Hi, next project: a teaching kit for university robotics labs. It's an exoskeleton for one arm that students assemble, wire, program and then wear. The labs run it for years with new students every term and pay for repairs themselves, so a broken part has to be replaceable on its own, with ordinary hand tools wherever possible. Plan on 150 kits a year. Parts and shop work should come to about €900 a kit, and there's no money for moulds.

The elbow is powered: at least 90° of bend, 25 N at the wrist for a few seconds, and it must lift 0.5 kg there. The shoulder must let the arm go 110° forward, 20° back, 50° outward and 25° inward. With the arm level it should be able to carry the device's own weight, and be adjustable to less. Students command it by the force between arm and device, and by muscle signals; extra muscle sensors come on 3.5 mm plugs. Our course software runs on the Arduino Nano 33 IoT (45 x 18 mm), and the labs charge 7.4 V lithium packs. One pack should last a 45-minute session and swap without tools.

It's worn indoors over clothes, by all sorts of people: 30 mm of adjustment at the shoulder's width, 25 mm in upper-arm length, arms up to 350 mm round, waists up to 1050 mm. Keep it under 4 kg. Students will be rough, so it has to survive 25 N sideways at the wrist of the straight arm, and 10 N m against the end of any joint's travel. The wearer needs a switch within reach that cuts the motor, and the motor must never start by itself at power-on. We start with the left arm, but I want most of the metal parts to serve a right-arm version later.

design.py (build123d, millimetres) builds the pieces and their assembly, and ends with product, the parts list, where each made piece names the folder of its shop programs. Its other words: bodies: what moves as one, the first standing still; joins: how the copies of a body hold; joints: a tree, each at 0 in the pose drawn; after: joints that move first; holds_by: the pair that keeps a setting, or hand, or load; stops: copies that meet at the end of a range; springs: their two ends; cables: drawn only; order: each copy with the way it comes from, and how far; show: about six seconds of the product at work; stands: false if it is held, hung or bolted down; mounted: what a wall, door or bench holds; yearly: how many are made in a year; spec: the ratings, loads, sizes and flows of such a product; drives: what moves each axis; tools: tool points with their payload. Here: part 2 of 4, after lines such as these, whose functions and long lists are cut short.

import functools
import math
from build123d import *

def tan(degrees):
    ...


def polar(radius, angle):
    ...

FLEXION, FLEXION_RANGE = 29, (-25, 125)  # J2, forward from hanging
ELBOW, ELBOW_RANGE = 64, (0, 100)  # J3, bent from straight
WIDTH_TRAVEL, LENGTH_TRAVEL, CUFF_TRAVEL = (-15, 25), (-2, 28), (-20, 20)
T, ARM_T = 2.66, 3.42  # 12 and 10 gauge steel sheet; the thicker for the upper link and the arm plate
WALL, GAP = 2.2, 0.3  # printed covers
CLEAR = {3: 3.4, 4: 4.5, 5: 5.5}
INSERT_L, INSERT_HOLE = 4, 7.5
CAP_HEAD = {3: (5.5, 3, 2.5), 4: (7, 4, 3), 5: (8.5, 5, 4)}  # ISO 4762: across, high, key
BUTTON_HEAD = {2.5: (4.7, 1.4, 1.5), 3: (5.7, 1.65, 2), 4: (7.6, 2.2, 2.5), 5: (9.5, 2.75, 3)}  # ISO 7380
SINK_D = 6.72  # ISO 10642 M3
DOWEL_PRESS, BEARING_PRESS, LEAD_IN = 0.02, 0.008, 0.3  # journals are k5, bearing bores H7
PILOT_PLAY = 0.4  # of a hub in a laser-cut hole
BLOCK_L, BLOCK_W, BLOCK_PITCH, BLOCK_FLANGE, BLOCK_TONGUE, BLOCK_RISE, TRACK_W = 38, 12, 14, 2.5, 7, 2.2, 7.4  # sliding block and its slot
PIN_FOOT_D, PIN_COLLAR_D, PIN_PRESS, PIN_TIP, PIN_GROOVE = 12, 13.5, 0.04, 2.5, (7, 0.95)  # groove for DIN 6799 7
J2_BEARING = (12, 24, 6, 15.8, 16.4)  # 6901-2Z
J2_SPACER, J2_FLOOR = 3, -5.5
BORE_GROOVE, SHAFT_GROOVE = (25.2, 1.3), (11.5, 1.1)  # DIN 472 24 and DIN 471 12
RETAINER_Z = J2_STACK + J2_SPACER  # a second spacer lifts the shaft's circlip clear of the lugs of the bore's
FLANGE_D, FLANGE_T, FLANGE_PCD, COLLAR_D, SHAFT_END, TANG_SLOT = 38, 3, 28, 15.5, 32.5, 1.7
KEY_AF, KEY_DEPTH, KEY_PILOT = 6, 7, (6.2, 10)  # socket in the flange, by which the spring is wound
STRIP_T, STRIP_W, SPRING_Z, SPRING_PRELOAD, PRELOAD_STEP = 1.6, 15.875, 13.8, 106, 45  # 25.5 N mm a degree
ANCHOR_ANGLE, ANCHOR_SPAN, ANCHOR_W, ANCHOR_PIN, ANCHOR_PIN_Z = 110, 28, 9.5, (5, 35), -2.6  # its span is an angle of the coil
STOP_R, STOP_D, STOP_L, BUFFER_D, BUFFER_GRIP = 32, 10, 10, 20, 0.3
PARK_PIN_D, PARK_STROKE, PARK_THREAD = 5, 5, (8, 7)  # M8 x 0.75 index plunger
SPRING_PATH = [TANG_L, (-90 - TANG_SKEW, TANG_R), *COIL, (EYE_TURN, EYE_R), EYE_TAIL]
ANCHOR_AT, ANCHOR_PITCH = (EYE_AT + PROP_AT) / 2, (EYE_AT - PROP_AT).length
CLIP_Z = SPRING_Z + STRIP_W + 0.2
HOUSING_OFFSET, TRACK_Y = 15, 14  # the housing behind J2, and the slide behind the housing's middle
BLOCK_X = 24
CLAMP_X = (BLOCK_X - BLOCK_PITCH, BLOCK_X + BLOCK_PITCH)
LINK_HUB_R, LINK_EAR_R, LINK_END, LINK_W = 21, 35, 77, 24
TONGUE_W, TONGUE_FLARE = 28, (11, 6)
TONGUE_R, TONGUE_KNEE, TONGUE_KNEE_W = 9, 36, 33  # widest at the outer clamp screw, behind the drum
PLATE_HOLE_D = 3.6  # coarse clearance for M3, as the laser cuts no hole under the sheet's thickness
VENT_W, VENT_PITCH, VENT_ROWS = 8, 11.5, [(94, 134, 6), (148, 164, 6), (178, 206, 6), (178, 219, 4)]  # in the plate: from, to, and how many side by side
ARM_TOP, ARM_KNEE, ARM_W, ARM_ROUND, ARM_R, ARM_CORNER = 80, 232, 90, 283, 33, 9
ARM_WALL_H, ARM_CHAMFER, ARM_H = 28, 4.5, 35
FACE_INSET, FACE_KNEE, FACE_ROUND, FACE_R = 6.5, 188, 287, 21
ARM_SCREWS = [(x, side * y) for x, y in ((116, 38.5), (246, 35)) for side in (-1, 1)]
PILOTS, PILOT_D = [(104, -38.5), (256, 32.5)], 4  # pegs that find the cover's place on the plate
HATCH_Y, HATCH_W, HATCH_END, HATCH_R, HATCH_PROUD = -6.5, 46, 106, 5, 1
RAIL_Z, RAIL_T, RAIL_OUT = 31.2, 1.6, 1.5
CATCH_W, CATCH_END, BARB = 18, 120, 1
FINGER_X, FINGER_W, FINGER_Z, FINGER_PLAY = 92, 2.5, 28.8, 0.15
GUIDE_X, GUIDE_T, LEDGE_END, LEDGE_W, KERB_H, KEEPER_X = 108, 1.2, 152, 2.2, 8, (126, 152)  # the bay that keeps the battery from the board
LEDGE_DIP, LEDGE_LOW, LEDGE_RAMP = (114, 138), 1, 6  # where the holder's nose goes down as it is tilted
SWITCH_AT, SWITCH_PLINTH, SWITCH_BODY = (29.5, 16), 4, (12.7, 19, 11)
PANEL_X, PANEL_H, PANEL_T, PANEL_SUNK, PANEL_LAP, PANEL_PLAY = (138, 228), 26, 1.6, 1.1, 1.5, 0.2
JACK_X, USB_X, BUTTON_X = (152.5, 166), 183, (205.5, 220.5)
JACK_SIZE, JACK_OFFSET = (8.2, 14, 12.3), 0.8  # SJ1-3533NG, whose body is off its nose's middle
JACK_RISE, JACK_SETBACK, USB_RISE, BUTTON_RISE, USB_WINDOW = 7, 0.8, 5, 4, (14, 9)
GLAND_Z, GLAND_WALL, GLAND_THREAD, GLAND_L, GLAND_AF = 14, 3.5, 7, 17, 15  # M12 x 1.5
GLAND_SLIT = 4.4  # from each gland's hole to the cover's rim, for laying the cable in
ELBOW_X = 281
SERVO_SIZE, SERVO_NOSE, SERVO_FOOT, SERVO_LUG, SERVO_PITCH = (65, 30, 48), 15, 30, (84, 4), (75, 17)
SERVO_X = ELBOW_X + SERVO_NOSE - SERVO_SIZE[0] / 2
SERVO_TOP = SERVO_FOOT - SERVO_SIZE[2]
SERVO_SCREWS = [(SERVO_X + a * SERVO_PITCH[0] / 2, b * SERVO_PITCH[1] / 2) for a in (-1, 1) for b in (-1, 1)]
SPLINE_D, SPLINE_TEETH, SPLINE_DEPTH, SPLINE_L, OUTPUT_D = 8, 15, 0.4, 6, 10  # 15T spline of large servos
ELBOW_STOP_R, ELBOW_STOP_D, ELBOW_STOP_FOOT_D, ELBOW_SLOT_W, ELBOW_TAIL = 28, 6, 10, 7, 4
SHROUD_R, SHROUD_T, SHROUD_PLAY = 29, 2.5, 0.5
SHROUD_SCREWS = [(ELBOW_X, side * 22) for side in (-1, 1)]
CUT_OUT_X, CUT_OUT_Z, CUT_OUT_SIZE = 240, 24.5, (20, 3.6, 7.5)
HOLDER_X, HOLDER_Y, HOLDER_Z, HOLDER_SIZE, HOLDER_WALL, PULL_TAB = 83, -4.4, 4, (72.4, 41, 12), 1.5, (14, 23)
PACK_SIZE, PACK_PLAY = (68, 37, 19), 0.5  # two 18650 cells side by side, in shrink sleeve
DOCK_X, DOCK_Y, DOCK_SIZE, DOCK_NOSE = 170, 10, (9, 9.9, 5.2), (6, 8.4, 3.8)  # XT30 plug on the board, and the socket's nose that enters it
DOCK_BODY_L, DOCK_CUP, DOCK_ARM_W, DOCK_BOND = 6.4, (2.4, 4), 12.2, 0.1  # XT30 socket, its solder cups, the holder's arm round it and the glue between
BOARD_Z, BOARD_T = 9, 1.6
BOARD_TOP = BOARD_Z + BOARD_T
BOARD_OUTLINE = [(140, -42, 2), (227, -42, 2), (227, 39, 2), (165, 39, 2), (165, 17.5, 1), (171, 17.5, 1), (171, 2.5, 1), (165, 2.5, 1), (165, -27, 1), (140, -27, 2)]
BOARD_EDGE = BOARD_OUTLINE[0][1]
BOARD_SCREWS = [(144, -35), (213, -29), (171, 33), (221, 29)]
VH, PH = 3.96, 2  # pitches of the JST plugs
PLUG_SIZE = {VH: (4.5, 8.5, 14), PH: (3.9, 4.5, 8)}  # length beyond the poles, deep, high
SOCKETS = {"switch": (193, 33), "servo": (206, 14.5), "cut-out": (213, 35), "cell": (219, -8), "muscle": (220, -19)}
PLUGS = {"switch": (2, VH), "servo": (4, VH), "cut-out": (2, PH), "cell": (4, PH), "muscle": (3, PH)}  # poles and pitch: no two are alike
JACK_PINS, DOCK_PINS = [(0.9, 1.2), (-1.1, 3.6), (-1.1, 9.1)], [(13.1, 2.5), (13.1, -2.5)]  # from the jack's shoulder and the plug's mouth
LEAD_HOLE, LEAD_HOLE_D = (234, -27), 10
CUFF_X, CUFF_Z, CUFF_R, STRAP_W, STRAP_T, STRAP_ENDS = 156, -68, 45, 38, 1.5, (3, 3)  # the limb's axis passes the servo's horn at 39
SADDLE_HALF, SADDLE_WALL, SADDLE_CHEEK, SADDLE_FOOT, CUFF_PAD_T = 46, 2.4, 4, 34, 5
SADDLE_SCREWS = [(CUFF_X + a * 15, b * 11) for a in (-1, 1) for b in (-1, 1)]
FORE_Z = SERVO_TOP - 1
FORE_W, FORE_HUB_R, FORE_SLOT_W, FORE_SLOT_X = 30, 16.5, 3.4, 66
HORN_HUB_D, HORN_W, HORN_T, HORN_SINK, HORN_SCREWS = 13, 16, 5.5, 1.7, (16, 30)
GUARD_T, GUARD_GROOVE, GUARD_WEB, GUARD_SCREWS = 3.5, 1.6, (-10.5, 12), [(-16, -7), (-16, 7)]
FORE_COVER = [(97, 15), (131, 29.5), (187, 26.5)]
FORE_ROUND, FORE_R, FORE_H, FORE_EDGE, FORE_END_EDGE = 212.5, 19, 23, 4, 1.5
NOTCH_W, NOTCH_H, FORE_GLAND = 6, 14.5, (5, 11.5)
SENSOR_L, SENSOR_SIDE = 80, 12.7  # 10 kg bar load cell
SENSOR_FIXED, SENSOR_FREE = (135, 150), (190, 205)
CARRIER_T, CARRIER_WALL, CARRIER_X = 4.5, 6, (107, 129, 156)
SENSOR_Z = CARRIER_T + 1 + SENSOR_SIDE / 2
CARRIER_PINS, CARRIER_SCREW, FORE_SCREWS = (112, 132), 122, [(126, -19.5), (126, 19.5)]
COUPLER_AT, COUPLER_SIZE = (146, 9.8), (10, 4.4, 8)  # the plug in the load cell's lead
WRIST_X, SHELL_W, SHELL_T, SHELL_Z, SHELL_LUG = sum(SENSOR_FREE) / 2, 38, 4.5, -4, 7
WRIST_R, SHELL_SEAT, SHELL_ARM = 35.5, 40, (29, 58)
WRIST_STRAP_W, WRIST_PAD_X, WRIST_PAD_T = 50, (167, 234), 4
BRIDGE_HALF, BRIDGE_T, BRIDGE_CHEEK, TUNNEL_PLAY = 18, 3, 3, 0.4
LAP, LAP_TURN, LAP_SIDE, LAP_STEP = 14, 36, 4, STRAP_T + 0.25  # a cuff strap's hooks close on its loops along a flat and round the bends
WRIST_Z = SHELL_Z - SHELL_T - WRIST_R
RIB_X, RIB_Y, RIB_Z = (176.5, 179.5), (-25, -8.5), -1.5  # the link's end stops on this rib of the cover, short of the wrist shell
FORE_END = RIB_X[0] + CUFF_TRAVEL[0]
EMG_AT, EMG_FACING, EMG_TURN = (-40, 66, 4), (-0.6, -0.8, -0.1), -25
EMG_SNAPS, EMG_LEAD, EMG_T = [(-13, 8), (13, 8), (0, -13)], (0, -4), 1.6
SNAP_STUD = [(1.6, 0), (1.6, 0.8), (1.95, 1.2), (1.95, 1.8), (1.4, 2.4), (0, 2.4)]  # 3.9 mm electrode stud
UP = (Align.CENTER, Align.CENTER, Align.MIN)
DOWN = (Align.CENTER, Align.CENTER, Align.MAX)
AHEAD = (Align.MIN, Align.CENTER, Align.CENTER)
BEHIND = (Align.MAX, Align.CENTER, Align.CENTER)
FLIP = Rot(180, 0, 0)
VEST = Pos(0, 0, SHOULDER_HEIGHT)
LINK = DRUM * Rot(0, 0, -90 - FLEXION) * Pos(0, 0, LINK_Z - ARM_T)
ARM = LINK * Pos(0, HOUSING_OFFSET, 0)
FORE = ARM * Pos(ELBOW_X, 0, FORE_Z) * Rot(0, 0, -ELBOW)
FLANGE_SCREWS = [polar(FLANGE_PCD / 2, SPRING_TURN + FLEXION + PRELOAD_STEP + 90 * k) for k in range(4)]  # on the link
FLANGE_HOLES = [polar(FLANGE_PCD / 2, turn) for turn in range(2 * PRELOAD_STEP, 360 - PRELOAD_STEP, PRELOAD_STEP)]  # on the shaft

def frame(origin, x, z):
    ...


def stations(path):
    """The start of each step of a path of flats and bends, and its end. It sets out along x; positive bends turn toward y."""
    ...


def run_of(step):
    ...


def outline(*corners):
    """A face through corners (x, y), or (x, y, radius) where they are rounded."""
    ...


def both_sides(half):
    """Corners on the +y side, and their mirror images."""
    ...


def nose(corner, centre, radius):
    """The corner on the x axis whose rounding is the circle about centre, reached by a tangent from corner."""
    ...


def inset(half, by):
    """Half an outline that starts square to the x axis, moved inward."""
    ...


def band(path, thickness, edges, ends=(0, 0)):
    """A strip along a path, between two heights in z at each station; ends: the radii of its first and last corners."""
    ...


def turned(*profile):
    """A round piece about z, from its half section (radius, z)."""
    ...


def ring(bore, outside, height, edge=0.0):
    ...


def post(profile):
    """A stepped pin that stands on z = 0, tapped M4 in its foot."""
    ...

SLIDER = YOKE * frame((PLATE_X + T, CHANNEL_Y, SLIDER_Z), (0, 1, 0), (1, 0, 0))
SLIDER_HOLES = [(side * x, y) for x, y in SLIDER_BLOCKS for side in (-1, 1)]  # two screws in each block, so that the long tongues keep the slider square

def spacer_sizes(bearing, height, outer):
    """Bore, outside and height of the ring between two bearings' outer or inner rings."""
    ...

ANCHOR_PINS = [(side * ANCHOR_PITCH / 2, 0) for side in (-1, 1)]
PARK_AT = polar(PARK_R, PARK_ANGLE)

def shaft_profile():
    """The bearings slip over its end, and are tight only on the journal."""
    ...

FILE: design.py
def flange_slot():
    """One of the link's screws stays in it while the spring is set; its ends bound the three settings."""
    with BuildSketch() as slot:
        with BuildLine(mode=Mode.PRIVATE):
            track = CenterArc((0, 0), FLANGE_PCD / 2, -PRELOAD_STEP, 2 * PRELOAD_STEP)
        SlotArc(track, CLEAR[3])
    return slot.sketch


def make_shoulder_shaft():
    """The spring is set with the drum shut and the arm parked up: a hexagon key holds the shaft while three screws are
    taken out and the fourth is slackened, and turns it a step on. That takes 2.7 N m at most, 30 N on the key."""
    profile = shaft_profile()
    back, (pilot, depth) = profile[-1][1], KEY_PILOT
    with BuildPart() as shaft:
        add(turned((0, profile[0][1]), *profile, (pilot / 2, back), (pilot / 2, back + depth), (0, back + depth + pilot / 2 * tan(31))))
        with BuildSketch(Plane.XY.offset(back)):
            RegularPolygon(KEY_AF / 2, 6, major_radius=False)
        extrude(amount=KEY_DEPTH, mode=Mode.SUBTRACT)
        with Locations((0, 0, RETAINER_Z), (0, 0, CLIP_Z)):
            add(ring(SHAFT_GROOVE[0], COLLAR_D, SHAFT_GROOVE[1]), mode=Mode.SUBTRACT)
        with Locations((0, 0, SPRING_Z)):  # takes the spring's tang
            Box(COLLAR_D, TANG_SLOT, SHAFT_END, align=UP, mode=Mode.SUBTRACT)
        extrude(Plane.XY.offset(back) * flange_slot(), FLANGE_T, mode=Mode.SUBTRACT)
        with Locations(*FLANGE_HOLES):
            Hole(CLEAR[3] / 2)
    return shaft.part


def make_shoulder_outer_spacer():
    return ring(*spacer_sizes(J2_BEARING, J2_SPACER, True))


def make_shoulder_inner_spacer():
    return ring(*spacer_sizes(J2_BEARING, J2_SPACER, False))


def make_spiral_spring():
    """Winds tighter as the arm is lowered; turned over, it serves the right arm.

    On the flange's three settings it gives 3.5, 4.6 or 5.8 N m with the arm hanging, and 1.1, 2.3 or 3.4 with the arm level;
    on the third, the strip bears 940 MPa hanging and 1050 on the rear stop. It is delivered on the first, where the empty arm,
    let go from hanging, has spent its swing at the buffer. The parking pin is let in before the cuffs are opened.
    """
    return band(SPRING_PATH, STRIP_T, (0, STRIP_W))


def make_spring_anchor():
    """Holds the spring's end square between two pins, one in its eye and one inside the last turn, so that the coil stays
    round the shaft and its turns don't touch. The pins go on into the bracket and keep the anchor from turning."""
    with BuildPart() as anchor:
        with BuildSketch():
            SlotCenterToCenter(ANCHOR_PITCH, ANCHOR_W)
        extrude(amount=SPRING_Z)
        with Locations(*ANCHOR_PINS):
            Hole((ANCHOR_PIN[0] - DOWEL_PRESS) / 2)
        Hole(4 / 2)
    return anchor.part


def make_upper_link():
    """The two shoulders of its hub meet the rubber buffer on the bracket. Turned over, it serves the right arm."""
    y, half = HOUSING_OFFSET + TRACK_Y, LINK_W / 2
    touch = math.degrees(math.asin(BUFFER_D / 2 / STOP_R))
    low, high = 180 + FLEXION_RANGE[0] - touch, 180 + FLEXION_RANGE[1] + touch
    slot = BLOCK_X - BLOCK_L / 2 + LENGTH_TRAVEL[0], BLOCK_X + BLOCK_L / 2 + LENGTH_TRAVEL[1]
    with BuildPart() as link:
        with BuildSketch():
            add(outline((0, 0), (*polar(LINK_EAR_R + 1, high), 2), (*polar(LINK_EAR_R, high + 16), 5), (32, 4, 14),
                        (LINK_END, y - half + 3, 9), (LINK_END, y + half, 10), (-20, y + half, 12), (*polar(LINK_EAR_R + 1, low), 2)))
            Circle(LINK_HUB_R)
            Circle((COLLAR_D + PILOT_PLAY) / 2, mode=Mode.SUBTRACT)
            with Locations(*FLANGE_SCREWS):
                Circle(3 / 2, mode=Mode.SUBTRACT)
            with Locations(PARK_AT):
                Circle(PARK_THREAD[0] / 2, mode=Mode.SUBTRACT)
            with Locations((sum(slot) / 2, y)):
                RectangleRounded(slot[1] - slot[0], TRACK_W, 1, mode=Mode.SUBTRACT)
        extrude(amount=ARM_T)
    return link.part


# ---------------------------------------------------------------- upper arm

ARM_HALF = [(ARM_TOP, ARM_W / 2, ARM_CORNER), (ARM_KNEE, ARM_W / 2, 20), nose((ARM_KNEE, ARM_W / 2), ARM_ROUND, ARM_R)]
FACE_CORNER = (FACE_KNEE, ARM_W / 2 - FACE_INSET)
FACE_HALF = [(ARM_TOP + FACE_INSET, FACE_CORNER[1], 4), (*FACE_CORNER, 60), nose(FACE_CORNER, FACE_ROUND, FACE_R)]
CEILING = ARM_H - 2
PANEL_Y = PANEL_SUNK - ARM_W / 2
ARM_GLAND = Pos(ARM_ROUND + ARM_R, 0, GLAND_Z) * Rot(0, 90, 0)
SWITCH = Pos(ARM_TOP - SWITCH_PLINTH, *SWITCH_AT) * frame((0, 0, 0), (0, 1, 0), (-1, 0, 0))
ELBOW_STOP_AT = tuple(Vector(ELBOW_X, 0) + Vector(polar(ELBOW_STOP_R, 180 - sum(ELBOW_RANGE) / 2)))[:2]
SHROUD_FACE = FORE_Z + SHROUD_PLAY
SHROUD_DECK = SHROUD_FACE + SHROUD_T
BAY = HOLDER_SIZE[1] / 2 + GAP


def doubled(*points):
    return [(x, side * y) for x, y in points for side in (-1, 1)]


def plan(half, by, z):
    return Plane.XY.offset(z) * outline(*both_sides(inset(half, by)))


def make_arm_plate():
    """Its holes are doubled, so that it can be turned over for the right arm."""
    top, knee, tip = inset(ARM_HALF, -1)
    end = TONGUE_KNEE - nose((0, TONGUE_KNEE_W / 2), TONGUE_KNEE - CLAMP_X[0], TONGUE_R)[0]
    front, rear = ([(top[0], TRACK_Y + side * TONGUE_W / 2, flare), (TONGUE_KNEE, TRACK_Y + side * TONGUE_KNEE_W / 2, 20)] for side, flare in zip((-1, 1), TONGUE_FLARE))
    tongue = [*front, (end, TRACK_Y, TONGUE_R), *rear[::-1]]
    with BuildPart() as plate:
        with BuildSketch():
            add(outline(*both_sides([top, knee, tip]), *tongue))
            with Locations((SERVO_X, 0)):
                RectangleRounded(SERVO_SIZE[0] + 0.8, SERVO_SIZE[1] + 0.8, 2, mode=Mode.SUBTRACT)
            with Locations((SERVO_X - SERVO_SIZE[0] / 2, 0)):  # the servo's lead passes here on the way in
                RectangleRounded(7, 7, 1.5, mode=Mode.SUBTRACT)
            with Locations(*doubled(LEAD_HOLE)):
                Circle(LEAD_HOLE_D / 2, mode=Mode.SUBTRACT)
            for start, stop, count in VENT_ROWS:  # they lighten the arm and let the heat out, and are too narrow for a finger
                with Locations(((start + stop) / 2, 0)), GridLocations(0, VENT_PITCH, 1, count):
                    SlotOverall(stop - start, VENT_W, mode=Mode.SUBTRACT)
        extrude(amount=-ARM_T)
        with Locations(*[(x, TRACK_Y) for x in CLAMP_X], *doubled(ELBOW_STOP_AT, *PILOTS)):
            Hole(CLEAR[4] / 2)
        with Locations(*ARM_SCREWS, *doubled(*BOARD_SCREWS), *SADDLE_SCREWS, *SHROUD_SCREWS):
            Hole(PLATE_HOLE_D / 2)
        with Locations(*SERVO_SCREWS):
            Hole(3 / 2)
    return plate.part


def elbow_stop_profile():
    """From the plate toward the body: the foot ends inside the shroud, and the pin runs through the forearm link."""
    pin, foot, shoulder = ELBOW_STOP_D / 2, ELBOW_STOP_FOOT_D / 2, -SHROUD_DECK - ARM_T - GAP
    tip = -FORE_Z - ARM_T + T + 1
    return [(pin - 0.5, tip), (pin, tip - 0.5), (pin, shoulder), (foot - 0.3, shoulder), (foot, shoulder - 0.3), (foot, 0)]


def make_elbow_stop():
    return post(elbow_stop_profile())


def shroud_plan(by):
    """Round toward the elbow's point and about both places of the stop, moved inward."""
    corner, half = SHROUD_R - ELBOW_STOP_AT[1], SHROUD_R - by
    with BuildSketch() as sketch:
        add(outline(*both_sides([(ELBOW_STOP_AT[0] - corner + by, half, corner - by), (ELBOW_X, half)])))
        with Locations((ELBOW_X, 0)):
            Circle(half)
    return sketch.sketch


def make_elbow_shroud():
    """Fills the gap between plate and forearm link round the servo and the stop, and covers the link's slot where it closes on the stop."""
    window, plate = SERVO_SIZE[1] / 2 + 0.4, Plane.XY.offset(-ARM_T)
    with BuildPart() as shroud:
        extrude(plate * shroud_plan(0), SHROUD_FACE + ARM_T, dir=(0, 0, 1))
        with BuildSketch(plate):  # hollow, but for its corners and two bosses
            add(shroud_plan(WALL))
            with Locations((ELBOW_STOP_AT[0], 0)):
                Rectangle(ELBOW_STOP_FOOT_D + 6, 2 * SHROUD_R, mode=Mode.SUBTRACT)
            with Locations(*[(x, y + math.copysign(2, y)) for x, y in SHROUD_SCREWS]):
                SlotOverall(13, 9, rotation=90, mode=Mode.SUBTRACT)
        extrude(amount=SHROUD_DECK + ARM_T, mode=Mode.SUBTRACT)
        add(block((0, ELBOW_X + SERVO_NOSE + 0.4), (-window, window), (SHROUD_FACE, 0)), mode=Mode.SUBTRACT)
        add(block((ELBOW_X, ELBOW_X + SHROUD_R + 1), (-window, window), (-ARM_T - SERVO_LUG[1] - GAP, 0)), mode=Mode.SUBTRACT)
        with Locations(*[(x, y, SHROUD_DECK) for x, y in doubled(ELBOW_STOP_AT)]):
            Cylinder((ELBOW_STOP_FOOT_D + PILOT_PLAY) / 2, -SHROUD_DECK, align=UP, mode=Mode.SUBTRACT)
            Hole((ELBOW_STOP_D + PILOT_PLAY) / 2)
        with Locations(*[(x, y, -ARM_T) for x, y in SHROUD_SCREWS]):
            Cylinder(4 / 2, INSERT_HOLE, align=DOWN, mode=Mode.SUBTRACT)
    return shroud.part


@functools.cache
def arm_skin():
    with BuildPart() as skin:
        loft([plan(ARM_HALF, 0, 0), plan(ARM_HALF, 0, ARM_WALL_H), plan(ARM_HALF, ARM_CHAMFER, ARM_WALL_H + ARM_CHAMFER), plan(FACE_HALF, 0, ARM_H)], ruled=True)
    return skin.part


@functools.cache
def arm_shell():
    with BuildPart() as shell:
        add(arm_skin())
        loft([plan(ARM_HALF, WALL, -1), plan(ARM_HALF, WALL, ARM_WALL_H - 1), plan(ARM_HALF, ARM_CHAMFER + 1.2, CEILING - 2.5), plan(FACE_HALF, 1, CEILING)], ruled=True, mode=Mode.SUBTRACT)
    return shell.part


def block(x, y, z):
    """A box between two values on each axis."""
    return Solid.make_box(abs(x[1] - x[0]), abs(y[1] - y[0]), abs(z[1] - z[0]), Plane((min(x), min(y), min(z))))


def hatch_plan(gap):
    low, high, end = HATCH_Y - HATCH_W / 2 + gap, HATCH_Y + HATCH_W / 2 - gap, HATCH_END - gap
    return Plane.XY.offset(HOLDER_Z + gap) * outline((ARM_TOP - 1, low), (end, low, HATCH_R - gap), (end, high, HATCH_R - gap), (ARM_TOP - 1, high))


def panel_groove():
    """Its section; the mouth widens to take the side panel as the cover comes down."""
    outer, inner, top = PANEL_Y - PANEL_PLAY, PANEL_Y + PANEL_T + PANEL_PLAY, PANEL_H + PANEL_LAP + PANEL_PLAY
    return outline((outer - LEAD_IN, 0), (inner + 1, 0), (inner, 3), (inner, top), (outer, top), (outer, 3))


def make_arm_cover():
    """The battery holder rides on two ledges, above the upper link: drawn off its plug by 36, it tilts out through the hatch."""
    side, bay_end, keeper = HATCH_W / 2, HOLDER_X + HOLDER_SIZE[0] + GAP, HOLDER_Z + HOLDER_WALL + PACK_SIZE[2] + PACK_PLAY
    front, tip, shelf, sill = -ARM_W / 2, ARM_ROUND + ARM_R, FINGER_Z - FINGER_PLAY, ARM_TOP + WALL
    dip = [(LEDGE_DIP[0] - LEDGE_RAMP, HOLDER_Z), *[(x, LEDGE_LOW) for x in LEDGE_DIP], (LEDGE_DIP[1] + LEDGE_RAMP, HOLDER_Z)]
    slide = outline((ARM_TOP + 1, 0), (ARM_TOP + 1, HOLDER_Z), *dip, (LEDGE_END, HOLDER_Z), (LEDGE_END, 0))
    with BuildPart() as cover:
        add(arm_shell())
        with BuildPart() as inside:
            for x, y in [*ARM_SCREWS, *PILOTS]:
                with BuildSketch():
                    with Locations((x, y + math.copysign(4, y))):
                        SlotOverall(17, 9, rotation=90)
                extrude(amount=ARM_WALL_H + 3.5)
            for s in (-1, 1):
                ledge, wall = ((HOLDER_Y + s * BAY, HOLDER_Y + s * (BAY + width)) for width in (-LEDGE_W, GUIDE_T))
                add(block((ARM_TOP + 1, HATCH_END + 2), (HATCH_Y + s * side, HATCH_Y + s * (side + 3.5)), (RAIL_Z - 2, CEILING + 1)))  # for the hatch's rails
                add(block((GUIDE_X, bay_end), wall, (0, CEILING + 1)))
                add(block((GUIDE_X + 2, CATCH_END), ledge, (shelf - RAIL_T, shelf)))  # for its fingers
                extrude(Plane.XZ.offset(-sum(ledge) / 2) * slide, LEDGE_W / 2, both=True)
                add(block((ARM_TOP + 1, GUIDE_X), wall, (0, KERB_H)))
                rib = outline((KEEPER_X[0], CEILING + 1), (KEEPER_X[0] + 9, keeper), (KEEPER_X[1], keeper), (KEEPER_X[1], CEILING + 1))
                extrude(Plane.XZ.offset(-HOLDER_Y - s * (PACK_SIZE[1] - PACK_SIZE[2]) / 2) * rib, 0.9, both=True)  # keeps the battery down
            add(block((bay_end, bay_end + 2.4), (HOLDER_Y - 15, HOLDER_Y + 4), (8, CEILING + 1)))
            for x in ((PANEL_X[0] - 4, PANEL_X[0] + 1), (PANEL_X[1] - 0.5, PANEL_X[1] + 4)):  # posts behind the side panel
                add(block(x, (front + 1, front + 5), (0, ARM_WALL_H + 1)))
            add(arm_skin().translate((0, 0, -0.8)), mode=Mode.INTERSECT)
            add(block((0, tip), (front + 0.8, -front - 0.8), (0, ARM_H)), mode=Mode.INTERSECT)
        with Locations(*PILOTS):
            add(turned((0, 0), (PILOT_D / 2, 0), (PILOT_D / 2, 1.5 - ARM_T), (PILOT_D / 2 - 1, 0.2 - ARM_T), (0, 0.2 - ARM_T)))
        with BuildSketch(Plane(SWITCH)):
            RectangleRounded(SWITCH_BODY[0] + 4.5, SWITCH_BODY[1] + 4.5, 1.5)
        extrude(amount=-SWITCH_PLINTH - WALL)
        with Locations(SWITCH):
            Box(SWITCH_BODY[0] + 0.2, SWITCH_BODY[1] + 0.2, 20, align=DOWN, mode=Mode.SUBTRACT)
            with Locations((0, 0, -2)):
                Box(SWITCH_BODY[0] + 0.2, SWITCH_BODY[1] + 1.8, 18, align=DOWN, mode=Mode.SUBTRACT)
        extrude(hatch_plan(0), ARM_H, mode=Mode.SUBTRACT)
        extrude(Plane.XZ.offset(-HOLDER_Y) * outline((sill - 1.2, HOLDER_Z), (sill, HOLDER_Z - 1), (sill, HOLDER_Z)), BAY - LEDGE_W, both=True, mode=Mode.SUBTRACT)
        add(block((ARM_TOP - 1, HATCH_END), (HATCH_Y - side - RAIL_OUT, HATCH_Y + side + RAIL_OUT), (RAIL_Z - 0.2, CEILING)), mode=Mode.SUBTRACT)
        add(block((CATCH_END - 4.7, CATCH_END), (HATCH_Y - CATCH_W / 2 - GAP, HATCH_Y + CATCH_W / 2 + GAP), (CEILING - 1, CEILING + BARB)), mode=Mode.SUBTRACT)
        add(block(PANEL_X, (front - 1, front + 6), (-1, PANEL_H)), mode=Mode.SUBTRACT)
        extrude(Plane.YZ.offset(sum(PANEL_X) / 2) * panel_groove(), (PANEL_X[1] - PANEL_X[0]) / 2 + PANEL_LAP + GAP, both=True, mode=Mode.SUBTRACT)
        with Locations(ARM_GLAND):
            Cylinder(9.5, GLAND_WALL, align=DOWN)
            with Locations((0, 0, -GLAND_WALL)):
                Cylinder(9.2, 4, align=DOWN, mode=Mode.SUBTRACT)
            Cylinder(12.3 / 2, 12, mode=Mode.SUBTRACT)
            Box(GLAND_Z, GLAND_SLIT, 12, align=AHEAD, mode=Mode.SUBTRACT)
        with Locations(*ARM_SCREWS):
            Cylinder(4 / 2, INSERT_HOLE, align=UP, mode=Mode.SUBTRACT)
    return cover.part


def make_battery_hatch():
    """Slides off toward the shoulder. Two stiff fingers beside its tongue keep it level, so that the barb lets go only by bending, at about 20 N."""
    side, top = HATCH_W / 2 - GAP, RAIL_Z + RAIL_T
    tongue = outline((HATCH_END - 10, RAIL_Z), (CATCH_END - 0.5, RAIL_Z), (CATCH_END - 0.5, top - 0.2), (CATCH_END - 3, top + BARB), (CATCH_END - 4, top + BARB),
                     (CATCH_END - 4.7, top), (HATCH_END - 4, top), (HATCH_END - 4, CEILING + 0.5), (HATCH_END - 10, CEILING + 0.5))
    finger = outline((FINGER_X + 3, FINGER_Z), (CATCH_END - 2.5, FINGER_Z), (CATCH_END - 0.5, FINGER_Z + 1), (CATCH_END - 0.5, top - 0.6), (CATCH_END - 2.5, top),
                     (HATCH_END - 3, top), (HATCH_END - 3, CEILING + 0.5), (FINGER_X, CEILING + 0.5))
    with BuildPart() as hatch:
        add(arm_shell())
        add(arm_shell().translate((0, 0, HATCH_PROUD)))
        extrude(hatch_plan(GAP), ARM_H, mode=Mode.INTERSECT)
        for s in (-1, 1):
            add(block((ARM_TOP + 6, HATCH_END - HATCH_R), (HATCH_Y + s * (side - 2.5), HATCH_Y + s * (side + RAIL_OUT)), (RAIL_Z, top)))
            add(block((ARM_TOP + 8, HATCH_END - HATCH_R), (HATCH_Y + s * (side - 2.5), HATCH_Y + s * (side - 0.2)), (RAIL_Z, CEILING + 0.5)))
            extrude(Plane.XZ.offset(-HOLDER_Y - s * (BAY - GAP - FINGER_W / 2)) * finger, FINGER_W / 2, both=True)
        extrude(Plane.XZ.offset(-HATCH_Y) * tongue, CATCH_W / 2, both=True)
    return hatch.part


def make_battery_holder():
    """A tray for the battery, with a pull tab at the hatch. The arm at its other end carries the socket to the board's plug, so that no lead moves with it."""
    length, width, height = HOLDER_SIZE
    mouth, y, seat = DOCK_X - HOLDER_X - length / 2, DOCK_Y - HOLDER_Y, BOARD_TOP - HOLDER_Z - DOCK_BOND
    with BuildPart() as holder:
        with BuildSketch():
            RectangleRounded(length, width, HOLDER_WALL)
            add(outline((0, y - DOCK_ARM_W / 2), (mouth - GAP, y - DOCK_ARM_W / 2, 0.5), (mouth - GAP, y + DOCK_ARM_W / 2, 0.5), (0, y + DOCK_ARM_W / 2)))
        extrude(amount=height)
        with Locations((0, 0, HOLDER_WALL)):
            Box(length - 2 * HOLDER_WALL, width - 2 * HOLDER_WALL, height, align=UP, mode=Mode.SUBTRACT)
        with BuildSketch(Plane.YZ.offset(-length / 2)):
            add(outline((-PULL_TAB[0], height), (PULL_TAB[0], height), (PULL_TAB[0] / 2, PULL_TAB[1], 3), (-PULL_TAB[0] / 2, PULL_TAB[1], 3)))
        extrude(amount=HOLDER_WALL)
        for start, half in ((mouth - DOCK_BODY_L, DOCK_SIZE[1] / 2 + DOCK_BOND), (0, DOCK_SIZE[1] / 2 - 1)):  # the socket's seat, and behind its shoulder the way for the leads
            add(block((start, mouth), (y - half, y + half), (seat, height)), mode=Mode.SUBTRACT)
        for corner in (outline((length / 2, 0), (mouth, 0), (mouth, seat - 1.2)), outline((-length / 2, 0), (2 - length / 2, 0), (-length / 2, 2))):  # so that it tilts out past the drum
            extrude(Plane.XZ * corner, width, both=True, mode=Mode.SUBTRACT)
    return holder.part


def make_side_panel():
    """x along the arm, y outward from the plate; z faces forward."""
    with BuildPart() as panel:
        with BuildSketch():
            with Locations((sum(PANEL_X) / 2, 0)):
                Rectangle(PANEL_X[1] - PANEL_X[0] + 2 * PANEL_LAP, PANEL_H + PANEL_LAP, align=(Align.CENTER, Align.MIN))
            with Locations(*[(x, BOARD_TOP + JACK_RISE) for x in JACK_X]):
                Circle(6.6 / 2, mode=Mode.SUBTRACT)
            with Locations((USB_X, BOARD_TOP + USB_RISE)):
                RectangleRounded(*USB_WINDOW, 0.6, mode=Mode.SUBTRACT)
            with Locations(*[(x, BOARD_TOP + BUTTON_RISE) for x in BUTTON_X]):
                RectangleRounded(8, 7.6, 0.6, mode=Mode.SUBTRACT)
        extrude(amount=-PANEL_T)
    return panel.part

def make_main_board():
    with BuildPart() as board:
        extrude(outline(*BOARD_OUTLINE), BOARD_T)
        with Locations(*BOARD_SCREWS):
            Hole(3.2 / 2)
        with Locations(*[(x, BOARD_EDGE + JACK_SETBACK) for x in JACK_X]), Locations(*JACK_PINS):
            Hole(2 / 2)
        with Locations((DOCK_X, DOCK_Y)), Locations(*DOCK_PINS):
            Hole(1.9 / 2)
        for socket in ("switch", "servo"):
            with Locations(SOCKETS[socket]), GridLocations(VH, 0, PLUGS[socket][0], 1):
                Hole(1.7 / 2)
    return board.part


# Both cuffs are drawn about the limb: z along it, y toward the link.
CUFF = ARM * frame((CUFF_X, 0, CUFF_Z), (0, 1, 0), (1, 0, 0))
TUNNEL = (CUFF_R - STRAP_T - TUNNEL_PLAY, CUFF_R + TUNNEL_PLAY)
SADDLE_R = TUNNEL[0] - SADDLE_WALL


def arc_sector(inner, outer, half):
    with BuildSketch() as sector:
        Circle(outer)
        Circle(inner, mode=Mode.SUBTRACT)
        add(outline((0, 0), polar(2 * outer, 90 - half), (0, 2 * outer), polar(2 * outer, 90 + half)), mode=Mode.INTERSECT)
    return sector.sketch


def make_arm_saddle():
    """The strap runs through a tunnel between its two cheeks."""
    foot, half = -CUFF_Z - ARM_T, STRAP_W / 2 + 1
    with BuildPart() as saddle:
        with BuildSketch() as section:
            add(arc_sector(SADDLE_R, TUNNEL[1] + SADDLE_WALL, SADDLE_HALF))
            fillet(section.vertices(), 1.5)
            add(outline((-SADDLE_FOOT / 2 - 5, CUFF_R - 4), (SADDLE_FOOT / 2 + 5, CUFF_R - 4), (SADDLE_FOOT / 2, foot, 2), (-SADDLE_FOOT / 2, foot, 2)))
        extrude(amount=half + SADDLE_CHEEK, both=True)
        extrude(arc_sector(*TUNNEL, SADDLE_HALF + 10), half, both=True, mode=Mode.SUBTRACT)
        with Locations(*[Pos(y, foot, x - CUFF_X) * Rot(-90, 0, 0) for x, y in SADDLE_SCREWS]):
            Cylinder(4 / 2, INSERT_HOLE, align=DOWN, mode=Mode.SUBTRACT)
    return saddle.part


def strap_path(outside, reach=0):
    """Once round the limb; the ends lap over the half that is away from the link, and each reaches so many degrees further."""
    radius = outside - STRAP_T / 2
    corner = radius - (LAP + LAP_STEP) / 2
    under, over = ([LAP_SIDE, (90, r), LAP, (90, r), LAP_SIDE] for r in (corner, corner + LAP_STEP))
    path = [*under, (180, radius), *over]
    return [LAP_SIDE, (reach, radius - LAP_STEP), *path, (reach, radius + LAP_STEP), LAP_SIDE] if reach else path


def on_limb(path):
    """Where a path sets out, so that its longest bend lies about the limb's axis, with its middle on +y."""
    angle, radius = crown = max((step for step in path if isinstance(step, tuple)), key=run_of)
    return Pos(0, radius) * Rot(0, 0, 180) * stations([*path[:path.index(crown)], (angle / 2, radius)])[-1].inverse()


ARM_STRAP_PATH = strap_path(CUFF_R, LAP_TURN)
ARM_PAD_PATH = [8, (110, SADDLE_R - CUFF_PAD_T / 2), 8]


def make_arm_strap():
    """480 long: with a lap of 60 it closes on an arm of 400 girth."""
    return band(ARM_STRAP_PATH, STRAP_T, (-STRAP_W / 2, STRAP_W / 2), STRAP_ENDS)


def make_arm_pad():
    return band(ARM_PAD_PATH, CUFF_PAD_T, (-STRAP_W / 2, STRAP_W / 2), STRAP_ENDS)


# ---------------------------------------------------------------- forearm

WRIST = FORE * frame((WRIST_X, 0, WRIST_Z), (0, 1, 0), (1, 0, 0))
WRIST_STRAP_PATH = strap_path(WRIST_R)
WRIST_TUNNEL = (WRIST_R - STRAP_T - TUNNEL_PLAY, WRIST_R)
WRIST_PAD_R = WRIST_TUNNEL[0] - BRIDGE_T - WRIST_PAD_T / 2
WRIST_PAD_SIDE = [LAP / 2, (90, WRIST_PAD_R - (LAP + LAP_STEP) / 2), LAP_SIDE + 2]
WRIST_PAD_PATH = [*WRIST_PAD_SIDE, (180, WRIST_PAD_R), *WRIST_PAD_SIDE[::-1]]
WRIST_PAD_EDGES = tuple(x - WRIST_X for x in WRIST_PAD_X)
SHELL_PATH = [SHELL_ARM, (2 * SHELL_SEAT, WRIST_R + SHELL_T / 2), SHELL_ARM]
FORE_HALF = [(*FORE_COVER[0], 4), (*FORE_COVER[1], 14), (*FORE_COVER[2], 30), nose(FORE_COVER[2], FORE_ROUND, FORE_R)]
FORE_GLAND_AT = Pos(FORE_COVER[0][0], *FORE_GLAND) * Rot(0, -90, 0)
CARRIER_FACE = -SENSOR_SIDE / 2 - CARRIER_WALL
SENSOR_X = SENSOR_FIXED[0] - 5


ELBOW_RIM = ELBOW_SLOT_W / 2 + ELBOW_TAIL


def elbow_track(width):
    """A curved band about the way of the elbow's stop, on the link's tail."""
    swing = (ELBOW_RANGE[1] - ELBOW_RANGE[0]) / 2 - math.degrees((ELBOW_SLOT_W - ELBOW_STOP_D) / 2 / ELBOW_STOP_R)
    with BuildSketch() as sketch:
        with BuildLine(mode=Mode.PRIVATE):
            track = CenterArc((0, 0), ELBOW_STOP_R, 180 - swing, 2 * swing)
        SlotArc(track, width)
    return sketch.sketch


def make_forearm_link():
    """The elbow stop runs in the curved slot of its tail, whose two ends bound the elbow's range; turned over, it serves the right arm."""
    slot_end = CARRIER_PINS[1] + 3 / 2 + CUFF_TRAVEL[1]
    half = FORE_W / 2
    with BuildPart() as link:
        with BuildSketch() as blank:
            add(outline(*both_sides([(ELBOW_RIM / 2 - ELBOW_STOP_R, FORE_HUB_R), (25, FORE_HUB_R, 100), (FORE_SLOT_X, half - 0.5, 100), (FORE_END, half - 0.5, 2)])))
            add(elbow_track(2 * ELBOW_RIM))
            fillet([v for v in blank.vertices() if v.X < 0 and math.isclose(abs(v.Y), FORE_HUB_R)], 10)
            add(elbow_track(ELBOW_SLOT_W), mode=Mode.SUBTRACT)
            Circle((HORN_HUB_D + PILOT_PLAY) / 2, mode=Mode.SUBTRACT)
            with Locations(((FORE_SLOT_X + slot_end) / 2, 0)):
                SlotOverall(slot_end - FORE_SLOT_X, FORE_SLOT_W, mode=Mode.SUBTRACT)
        extrude(amount=-T)
        with Locations(*[(x, 0) for x in HORN_SCREWS]):
            CounterSinkHole(CLEAR[3] / 2, SINK_D / 2, counter_sink_angle=90)
        with Locations(*GUARD_SCREWS):
            Hole(3 / 2)
    return link.part


def make_elbow_guard():
    """Shuts the link's slot toward the wearer: the stop's tip runs in its blind groove."""
    with BuildPart() as guard:
        with BuildSketch(Plane.XY.offset(-T)) as blank:
            add(elbow_track(2 * ELBOW_RIM))
            add(outline(*both_sides([(-ELBOW_STOP_R, GUARD_WEB[1]), (*GUARD_WEB, 4)])))
            fillet([v for v in blank.vertices() if v.X < GUARD_SCREWS[0][0] and math.isclose(abs(v.Y), GUARD_WEB[1])], 1)
        extrude(amount=-GUARD_T)
        chamfer(guard.faces().sort_by(Axis.Z)[0].edges(), 1)
        extrude(Plane.XY.offset(-T) * elbow_track(ELBOW_SLOT_W + 0.6), GUARD_GROOVE, dir=(0, 0, -1), mode=Mode.SUBTRACT)
        with Locations(*[Pos(x, y, -T - GUARD_T) * FLIP for x, y in GUARD_SCREWS]):
            CounterSinkHole(CLEAR[3] / 2, SINK_D / 2, counter_sink_angle=90)
    return guard.part


def carrier_plan():
    start, _, end = CARRIER_X
    x, y = FORE_SCREWS[1]
    return outline(*both_sides([(start, 9, 3), (x - 3, y + 4, 5), (x + 5, y + 4, 4), (x + 10, -CARRIER_FACE, 6), (end, -CARRIER_FACE, 1)]))


def carrier_wall():
    return outline((CARRIER_X[1], CARRIER_FACE, 1), (CARRIER_X[2], CARRIER_FACE, 1), (CARRIER_X[2], -SENSOR_SIDE / 2, 1), (CARRIER_X[1], -SENSOR_SIDE / 2, 1))


def make_sensor_carrier():
    """Two pins guide it in the link's slot; the wall takes the load cell's fixed end."""
    with BuildPart() as carrier:
        extrude(carrier_plan(), CARRIER_T)
        with Locations(*[(x, 0) for x in CARRIER_PINS]):
            Hole((3 - DOWEL_PRESS) / 2)
        with Locations((CARRIER_SCREW, 0)):
            Hole(3 / 2)
        with Locations(*FORE_SCREWS):
            Hole(CLEAR[3] / 2)
        extrude(carrier_wall(), SENSOR_Z + SENSOR_SIDE / 2)
        with Locations(*[Pos(x, CARRIER_FACE, SENSOR_Z) * Rot(90, 0, 0) for x in SENSOR_FIXED]):
            Hole(CLEAR[5] / 2, CARRIER_WALL)
    return carrier.part


def fore_plan(by, end_by, z):
    """The cover's outline, moved inward by one amount at its sides and nose, and by another at its rear end."""
    (x, y, radius), corner, *rest = inset(FORE_HALF, by)
    end = FORE_COVER[0][0] + end_by
    return Plane.XY.offset(z) * outline(*both_sides([(end, y + (end - x) * (corner[1] - y) / (corner[0] - x), radius), corner, *rest]))


def make_forearm_cover():
    """Hangs on the carrier only, clear of the load cell's free end. A key reaches the cell's screws through the notches."""
    eave = FORE_H - FORE_EDGE
    with BuildPart() as cover:
        loft([fore_plan(0, 0, GAP), fore_plan(0, 0, eave), fore_plan(FORE_EDGE, FORE_END_EDGE, FORE_H)], ruled=True)
        loft([fore_plan(WALL, WALL, 0), fore_plan(WALL, WALL, eave - 0.8), fore_plan(FORE_EDGE + 1, WALL, FORE_H - 2)], ruled=True, mode=Mode.SUBTRACT)
        with BuildSketch(Plane.XY.offset(CARRIER_T)):
            with Locations(*FORE_SCREWS):
                Circle(4.1)
        extrude(amount=FORE_H - 1.5 - CARRIER_T)
        add(block(RIB_X, RIB_Y, (RIB_Z, FORE_H - 1.5)))
        for side in (-1, 1):
            with BuildSketch(Plane.XZ.offset(side * (FORE_COVER[2][1] - 2))):
                with Locations(*[(x, 0) for x in SENSOR_FIXED]):
                    SlotOverall(2 * NOTCH_H, NOTCH_W, rotation=90)
            extrude(amount=side * 8, mode=Mode.SUBTRACT)
        with Locations(FORE_GLAND_AT):
            Cylinder(12.3 / 2, 8, mode=Mode.SUBTRACT)
            Box(FORE_GLAND[1], GLAND_SLIT, 8, align=BEHIND, mode=Mode.SUBTRACT)
        with Locations(*[(x, y, CARRIER_T) for x, y in FORE_SCREWS]):
            Cylinder(4 / 2, INSERT_HOLE, align=UP, mode=Mode.SUBTRACT)
    return cover.part


def make_wrist_shell():
    """Its lug is bolted to the load cell's free end; the strap runs through a tunnel under the bridge inside it."""
    face, back, top = SENSOR_SIDE / 2, SENSOR_SIDE / 2 + SHELL_LUG, SENSOR_Z + SENSOR_SIDE / 2 - WRIST_Z
    root, half = WRIST_R + SHELL_T, WRIST_STRAP_W / 2 + 1
    with BuildPart() as shell:
        extrude(arc_sector(WRIST_TUNNEL[0] - BRIDGE_T, root, BRIDGE_HALF), half + BRIDGE_CHEEK, both=True)
        extrude(arc_sector(*WRIST_TUNNEL, BRIDGE_HALF + 10), half, both=True, mode=Mode.SUBTRACT)
        add(on_limb(SHELL_PATH) * band(SHELL_PATH, SHELL_T, (-SHELL_W / 2, SHELL_W / 2)))
        for tip, turn in ((0, 1), (-1, -1)):
            lip = outline((turn * 1.5, -SHELL_T / 2), (-turn * 2, -SHELL_T / 2, 1.8), (-turn * 2, SHELL_T, 1), (turn * 1.5, SHELL_T, 1))
            extrude(on_limb(SHELL_PATH) * stations(SHELL_PATH)[tip] * Pos(0, 0.2) * lip, SHELL_W / 2, both=True)
        extrude(outline((-4, root - 3), (back + 2, root - 5), (back, root + 1), (back, top, 1.5), (face, top), (face, root + 4.5, 1), (-4, root - 0.5)), SHELL_W / 2, both=True)
        add(block((face - 1, face + 0.8), (root + 5, top), (-SHELL_W / 2, SENSOR_FREE[0] - 6 - WRIST_X)), mode=Mode.SUBTRACT)
        with Locations(*[Pos(back, SENSOR_Z - WRIST_Z, x - WRIST_X) * Rot(0, 90, 0) for x in SENSOR_FREE]):
            Hole(CLEAR[4] / 2, SHELL_LUG + 1)
    return shell.part


def make_wrist_strap():
    return band(WRIST_STRAP_PATH, STRAP_T, (-WRIST_STRAP_W / 2, WRIST_STRAP_W / 2), STRAP_ENDS)


def make_wrist_pad():
    return band(WRIST_PAD_PATH, WRIST_PAD_T, WRIST_PAD_EDGES, STRAP_ENDS)


# ---------------------------------------------------------------- bought units


def spline_section():
    """15T servo spline, 8 across."""
    return outline(*[polar(SPLINE_D / 2 - SPLINE_DEPTH * (k % 2), 180 * k / SPLINE_TEETH) for k in range(2 * SPLINE_TEETH)])


def make_servo_case():
    """In the upper arm's axes; its lugs bear on the body side of the plate."""
    length, width, height = SERVO_SIZE
    with BuildPart() as case:
        with BuildSketch(Plane.XY.offset(SERVO_TOP)):
            with Locations((SERVO_X, 0)):
                RectangleRounded(length, width, 3)
        extrude(amount=height)
        chamfer(case.edges().filter_by(Plane.XY), 0.8)
        with BuildSketch(Plane.XY.offset(-ARM_T)):
            with Locations((SERVO_X, 0)):
                RectangleRounded(SERVO_LUG[0], width - 1, 3)
            with Locations(*SERVO_SCREWS):
                Circle(CLEAR[4] / 2, mode=Mode.SUBTRACT)
        extrude(amount=-SERVO_LUG[1])
        with Locations((SERVO_X - length / 2, 0, SERVO_FOOT - 5)):  # lead grommet
            Box(5, 6.6, 4)
        with Locations((ELBOW_X, 0, SERVO_TOP)):
            Cylinder((OUTPUT_D + 0.1) / 2, 12, align=UP, mode=Mode.SUBTRACT)
    return case.part


def make_servo_output():
    """In the forearm's axes."""
    top = SERVO_TOP - FORE_Z
    with BuildPart() as output:
        with Locations((0, 0, top)):
            Cylinder(OUTPUT_D / 2, 11.9, align=UP)
        extrude(Plane.XY.offset(top) * spline_section(), -SPLINE_L)
        with Locations((0, 0, top - SPLINE_L)):
            Cylinder(3 / 2, 8, align=UP, mode=Mode.SUBTRACT)
    return output.part


def make_servo_horn():
    """The head of its screw is sunk, so that nothing stands out toward the wearer."""
    with BuildPart() as horn:
        with BuildSketch(Plane.XY.offset(-T)):
            with Locations((HORN_SCREWS[1] / 2 - 1, 0)):
                SlotOverall(HORN_SCREWS[1] + HORN_W - 2, HORN_W)
        extrude(amount=-HORN_T)
        fillet(horn.faces().sort_by(Axis.Z)[0].edges(), 1.5)
        Cylinder(HORN_HUB_D / 2, T, align=DOWN)
        extrude(spline_section(), SERVO_TOP - FORE_Z - SPLINE_L, mode=Mode.SUBTRACT)
        with Locations(Pos(0, 0, -T - HORN_T) * FLIP):
            CounterBoreHole(3.2 / 2, 6.2 / 2, HORN_SINK)
        with Locations(*[(x, 0) for x in HORN_SCREWS]):
            Hole(3 / 2)
    return horn.part


def make_cut_out():
    """KSD9700 bimetal switch; its leads leave at x = 0."""
    length, thickness, width = CUT_OUT_SIZE
    with BuildPart() as switch:
        with BuildSketch(Plane.YZ):
            RectangleRounded(thickness, width, 1)
        extrude(amount=length)
    return switch.part


def make_load_cell():
    """In the forearm's axes; it bends along y."""
    middle = SENSOR_X + SENSOR_L / 2
    with BuildPart() as cell:
        with Locations((middle, 0, SENSOR_Z)):
            Box(SENSOR_L, SENSOR_SIDE, SENSOR_SIDE)
        with Locations((middle - 4.5, 0), (middle + 4.5, 0)):
            Hole(5.3, 40)
        for holes, size in ((SENSOR_FIXED, 5), (SENSOR_FREE, 4)):
            with Locations(*[Pos(x, 0, SENSOR_Z) * Rot(90, 0, 0) for x in holes]):
                Cylinder(size / 2, SENSOR_SIDE, mode=Mode.SUBTRACT)
        with Locations((middle, 0, SENSOR_Z)):  # potted gauges
            with Locations((0, SENSOR_SIDE / 2 + 0.3, 0), (0, -SENSOR_SIDE / 2 - 0.3, 0)):
                Box(22, 0.6, 10)
    return cell.part


def make_coupler():
    """Wire-to-wire socket and plug, standing on edge; the poles lie along z."""
    length, width, height = COUPLER_SIZE
    with BuildPart() as coupler:
        Box(length - 1, width, height, align=UP)
        with Locations((0, 0, height / 2)):
            Box(length, width - 0.4, height - 1.2)
    return coupler.part


def make_battery_pack():
    length, width, height = PACK_SIZE
    with BuildPart() as pack:
        with BuildSketch(Plane.YZ):
            with Locations((0, height / 2)):
                SlotOverall(width, height)
        extrude(amount=length / 2, both=True)
    return pack.part


def make_battery_socket():
    """XT30U socket; its shoulder is at x = 0, and its nose looks along +x."""
    with BuildPart() as socket:
        with Locations((0, 0, DOCK_SIZE[2] / 2)):
            Box(DOCK_BODY_L, *DOCK_SIZE[1:], align=BEHIND)
            Box(*DOCK_NOSE, align=AHEAD)
            with Locations(*[Pos(-DOCK_BODY_L, y) * Rot(0, -90, 0) for _, y in DOCK_PINS]):
                Cylinder(DOCK_CUP[0] / 2, DOCK_CUP[1], align=UP)
    return socket.part


def make_battery_plug():
    """XT30PW right-angle plug; its mouth is at x = 0 and looks along -x."""
    with BuildPart() as plug:
        with Locations((0, 0, DOCK_SIZE[2] / 2)):
            Box(*DOCK_SIZE, align=AHEAD)
            Box(*[size + 0.1 for size in DOCK_NOSE], align=AHEAD, mode=Mode.SUBTRACT)
        for x, y in DOCK_PINS:
            add(block((DOCK_SIZE[0], x + 0.8), (y - 0.8, y + 0.8), (0, 3.4)))
    return plug.part


def make_plunger_body():
    """Mini index plunger; it seats at z = 0, and its thread points up."""
    size, length = PARK_THREAD
    bore = (PARK_PIN_D + 0.05) / 2
    with BuildPart() as body:
        add(turned((bore, length), (size / 2, length), (size / 2, 0), (3.5, 0), (3.5, -10), (1.55, -10), (1.55, -3), (3.2, -3), (3.2, PARK_STROKE - 1), (bore, PARK_STROKE - 1)))
        add(Pos(0, 0, -3) * hexagon(10, 6.6, 3))
    return body.part


def make_parking_pin():
    """The plunger's pin and knob, drawn back and turned into its rest; let go, it springs into the next hole of the bracket."""
    pin, tip = PARK_PIN_D / 2, PARK_THREAD[1]
    return turned((0, tip), (pin - 0.5, tip), (pin, tip - 0.5), (pin, -1), (3.1, -1), (3.1, -3), (1.5, -3), (1.5, -15.2), (3.65, -15.2),
                  (3.65, -8.3), (6, -8.3), (6, -13, 1), (8, -15, 1), (8, -19, 2), (0, -19))


def make_power_switch():
    """KCD1 snap-in rocker; the panel's face is at z = 0."""
    width, length, depth = SWITCH_BODY
    with BuildPart() as switch:
        Box(width, length, depth, align=DOWN)
        with BuildSketch():
            RectangleRounded(15, 21, 1)
        extrude(amount=2)
        extrude(Plane.YZ * outline((-8, 2), (8, 2), (8, 2.4), (0, 3.2), (-7.5, 5.2, 0.5)), 5, both=True)
        for side in (-1, 1):
            extrude(Plane.YZ * outline((side * 9, -2), (side * (length / 2 + 0.7), -2), (side * (length / 2 + 0.7), -2.5), (side * 9, -9)), 2.5, both=True)
        with Locations((0, -3.5, -depth), (0, 3.5, -depth)):
            Box(4.8, 0.8, 6, align=DOWN)
    return switch.part


def make_gland():
    with BuildPart() as gland:
        Cylinder(12 / 2, GLAND_THREAD, align=DOWN)
        for z, height in ((0, 3.5), (6, 6.5)):
            with BuildSketch(Plane.XY.offset(z)):
                RegularPolygon(GLAND_AF / 2, 6, major_radius=False)
            extrude(amount=height)
        add(turned((0, 0), (6, 0), (6, 12), (7.2, 12), (7.2, GLAND_L - 2.5), (4.5, GLAND_L), (0, GLAND_L)))
        Hole(4.2 / 2)
    return gland.part


def make_gland_nut():
    return hexagon(GLAND_AF, 12, 2.8)


def make_grommet():
    """For a plate that lies under z = 0; its tapered lip goes through."""
    bore, groove, flange, lip = 1.5, LEAD_HOLE_D / 2, LEAD_HOLE_D / 2 + 1.2, LEAD_HOLE_D / 2 + 0.6
    return turned((bore, 1.5, 0.7), (flange, 1.5, 1), (flange, 0), (groove, 0), (groove, -ARM_T), (lip, -ARM_T), (groove - 0.5, -ARM_T - 1.5), (bore, -ARM_T - 1.5, 0.7))


def make_cable_tie():
    """Drawn tight on the muscle sensor's lead, so that a pull ends at the grommet."""
    with BuildPart() as tie:
        Cylinder(2, 2.5, align=UP)
        add(block((1.2, 5.4), (-2.2, 2.2), (0, 4.4)))
        Hole(2 / 2)
    return tie.part


def make_controller():
    """Arduino Nano 33 IoT on its pin strips; the USB socket looks along -y from the origin."""
    with BuildPart() as module:
        for side in (-1, 1):
            add(block((side * 6.35, side * 8.89), (3.8, 41.9), (0, 2.5)))
        add(block((-8.9, 8.9), (1.3, 44.5), (2.5, 3.7)))
        with BuildSketch(Plane.XZ):
            with Locations((0, USB_RISE)):
                RectangleRounded(7.6, 2.7, 0.8)
        extrude(amount=-5.6)
        with BuildSketch(Plane.XZ):
            with Locations((0, USB_RISE)):
                RectangleRounded(6.9, 1.9, 0.5)
        extrude(amount=-4, mode=Mode.SUBTRACT)
        add(block((-5, 5), (30, 44), (3.7, 6)))  # radio
        add(block((-3.5, 3.5), (12, 19), (3.7, 4.7)))  # processor
        add(block((-1.5, 1.5), (23, 26), (3.7, 4.5)))  # inertial sensor
    return module.part


def make_jack():
    """3.5 mm stereo jack, looking along -y; its shoulder is at the origin."""
    with BuildPart() as jack:
        with Locations((JACK_OFFSET, JACK_SIZE[1] / 2)):
            Box(*JACK_SIZE, align=UP)
        with BuildSketch(Plane.XZ):
            with Locations((0, JACK_RISE)):
                Circle(3)
        extrude(amount=4)
        with Locations(Pos(0, -4, JACK_RISE) * Rot(90, 0, 0)):
            Hole(3.6 / 2, 15)
    return jack.part


def make_button():
    """Right-angle 6 mm tactile switch with its cap, looking along -y."""
    with BuildPart() as button:
        add(block((-3.6, 3.6), (0, 6.5), (0, BUTTON_RISE + 3.2)))
        with Locations(Pos(0, 0, BUTTON_RISE) * Rot(90, 0, 0)):
            add(turned((0, 0), (1.75, 0), (1.75, 1.2), (2.7, 1.2), (2.7, 7.5, 0.8), (0, 7.5)))
    return button.part


def make_plug(poles, pitch):
    """A JST header with its keyed plug in it; the poles lie along x."""
    ends, depth, height = PLUG_SIZE[pitch]
    length = (poles - 1) * pitch + ends
    with BuildPart() as plug:
        Box(length, depth, height / 2, align=UP)
        Box(length - 0.8, 0.75 * depth, height, align=UP)
        with Locations((0, -depth / 2 + 0.6, 0)):  # latch
            Box(length / 2, 1.2, height - 2, align=UP)
    return plug.part


def make_muscle_sensor():
    """Triangular board with three snaps underneath; its lead is soldered through it."""
    with BuildPart() as sensor:
        with BuildSketch() as board:
            with Locations(*EMG_SNAPS):
                Circle(6)
            add(outline(*[(1.25 * x, 1.25 * y) for x, y in EMG_SNAPS]))
        extrude(amount=EMG_T)
        with Locations(*EMG_SNAPS):
            Cylinder(4.5, 3, align=DOWN)
            with Locations((0, 0, EMG_T)):
                Cylinder(2.5, 1, align=UP)
            with Locations((0, 0, -3)):
                add(turned((0, 0), *SNAP_STUD), mode=Mode.SUBTRACT)
        with Locations((0, 2, EMG_T)):
            Box(9, 6, 3, align=UP)
        with Locations(EMG_LEAD):
            Hole(2.2 / 2)
    return sensor.part


def make_electrode():
    return turned((0, -1), (12, -1), (12, -0.4), (5, 0), *SNAP_STUD)


# ---------------------------------------------------------------- standard parts


def screw(size, length, head, key, top):
    """The shank points down from z = 0; head is its half section."""
    edge = 0.12 * size
    with BuildPart() as piece:
        add(turned((0, -length), (size / 2 - edge, -length), (size / 2, edge - length), *head, (0, top)))
        with BuildSketch(Plane.XY.offset(top)):
            RegularPolygon(key / 2, 6, major_radius=False)
        extrude(amount=-0.55 * key, mode=Mode.SUBTRACT)
    return piece.part


@functools.cache
def make_cap_screw(size, length):
    across_head, high, key = CAP_HEAD[size]
    return screw(size, length, [(size / 2, 0), (across_head / 2, 0), (across_head / 2, 0.9 * high), (across_head / 2 - 0.1 * high, high)], key, high)


@functools.cache
def make_button_screw(size, length):
    across_head, high, key = BUTTON_HEAD[size]
    return screw(size, length, [(size / 2, 0), (across_head / 2, 0), (across_head / 2, 0.15 * high), (0.38 * across_head, 0.8 * high, high), (0.65 * key, high)], key, high)


@functools.cache
def make_sunk_screw(length):
    return screw(3, length, [(1.5, 1.5 - SINK_D / 2), (SINK_D / 2, 0)], 2, 0)


def hexagon(flats, bore, height):
    with BuildPart() as piece:
        with BuildSketch():
            RegularPolygon(flats / 2, 6, major_radius=False)
            Circle(bore / 2, mode=Mode.SUBTRACT)
        extrude(amount=height)
    return piece.part


def make_lock_nut():
    """ISO 7040 M5."""
    with BuildPart() as nut:
        add(hexagon(8, 5, 4.7))
        add(turned((2.5, 4.7), (3.75, 4.7), (3.2, 6.2), (2.5, 6.2)))
    return nut.part


def make_board_spacer():
    return hexagon(5, 3, BOARD_Z)


def make_insert(size):
    return turned((size / 2, 0), (size / 2 + 0.5, 0), (size / 2 + 0.5, -INSERT_L), (size / 2, -INSERT_L))


def make_dowel(size, length):
    r, edge = size / 2, size / 10
    return turned((0, 0), (r - edge, 0), (r, edge), (r, length - edge), (r - edge, length), (0, length))


def make_inner_ring(bearing):
    bore, shoulder, width = bearing[0] / 2, bearing[3] / 2, bearing[2]
    return turned((bore + 0.3, 0), (shoulder, 0), (shoulder, width), (bore + 0.3, width), (bore, width - 0.3), (bore, 0.3))


def make_outer_ring(bearing):
    return ring(bearing[4], bearing[1], bearing[2], 0.3)


def make_e_clip():
    """DIN 6799 7."""
    with BuildPart() as clip:
        with BuildSketch():
            Circle(7)
            Circle(PIN_GROOVE[0] / 2, mode=Mode.SUBTRACT)
            with Locations((7, 0)):
                Rectangle(14, 5.8, mode=Mode.SUBTRACT)
        extrude(amount=0.9)
    return clip.part


def make_circlip(groove, width, lug, eye, thickness):
    """DIN 471, or with width and lug negative DIN 472, as it sits in its groove."""
    inner, outer = sorted((groove / 2, groove / 2 + width))
    middle = (groove + lug) / 2
    turn = math.degrees(math.asin((abs(lug) / 2 + 0.6) / middle))
    with BuildPart() as clip:
        with BuildSketch():
            Circle(outer)
            Circle(inner, mode=Mode.SUBTRACT)
            add(outline((0, 0), polar(2 * outer, -turn), polar(2 * outer, turn)), mode=Mode.SUBTRACT)
            with Locations(polar(middle, -turn), polar(middle, turn)):
                Circle(abs(lug) / 2 - 0.02)
                Circle(eye / 2, mode=Mode.SUBTRACT)
        extrude(amount=thickness)
    return clip.part


# ---------------------------------------------------------------- assembly

INBOARD, OUTBOARD = Rot(-90, 0, 0), Rot(90, 0, 0)  # turn a screw's head to +y or -y
BOARD = ARM * Pos(0, 0, BOARD_Z)
ON_BOARD = ARM * Pos(0, 0, BOARD_TOP)
HOLDER = ARM * Pos(HOLDER_X + HOLDER_SIZE[0] / 2, HOLDER_Y, HOLDER_Z)
EMG = VEST * Location(Plane(EMG_AT, z_dir=EMG_FACING, x_dir=Vector(0, 0, 1).cross(Vector(EMG_FACING)))) * Rot(0, 0, EMG_TURN)
PLUNGER = LINK * Pos(*PARK_AT)
CUT_OUT_Y = (SERVO_SIZE[1] + CUT_OUT_SIZE[1]) / 2
CLAMPS = [SLIDER * Pos(x, y, 0) for x, y in SLIDER_HOLES]
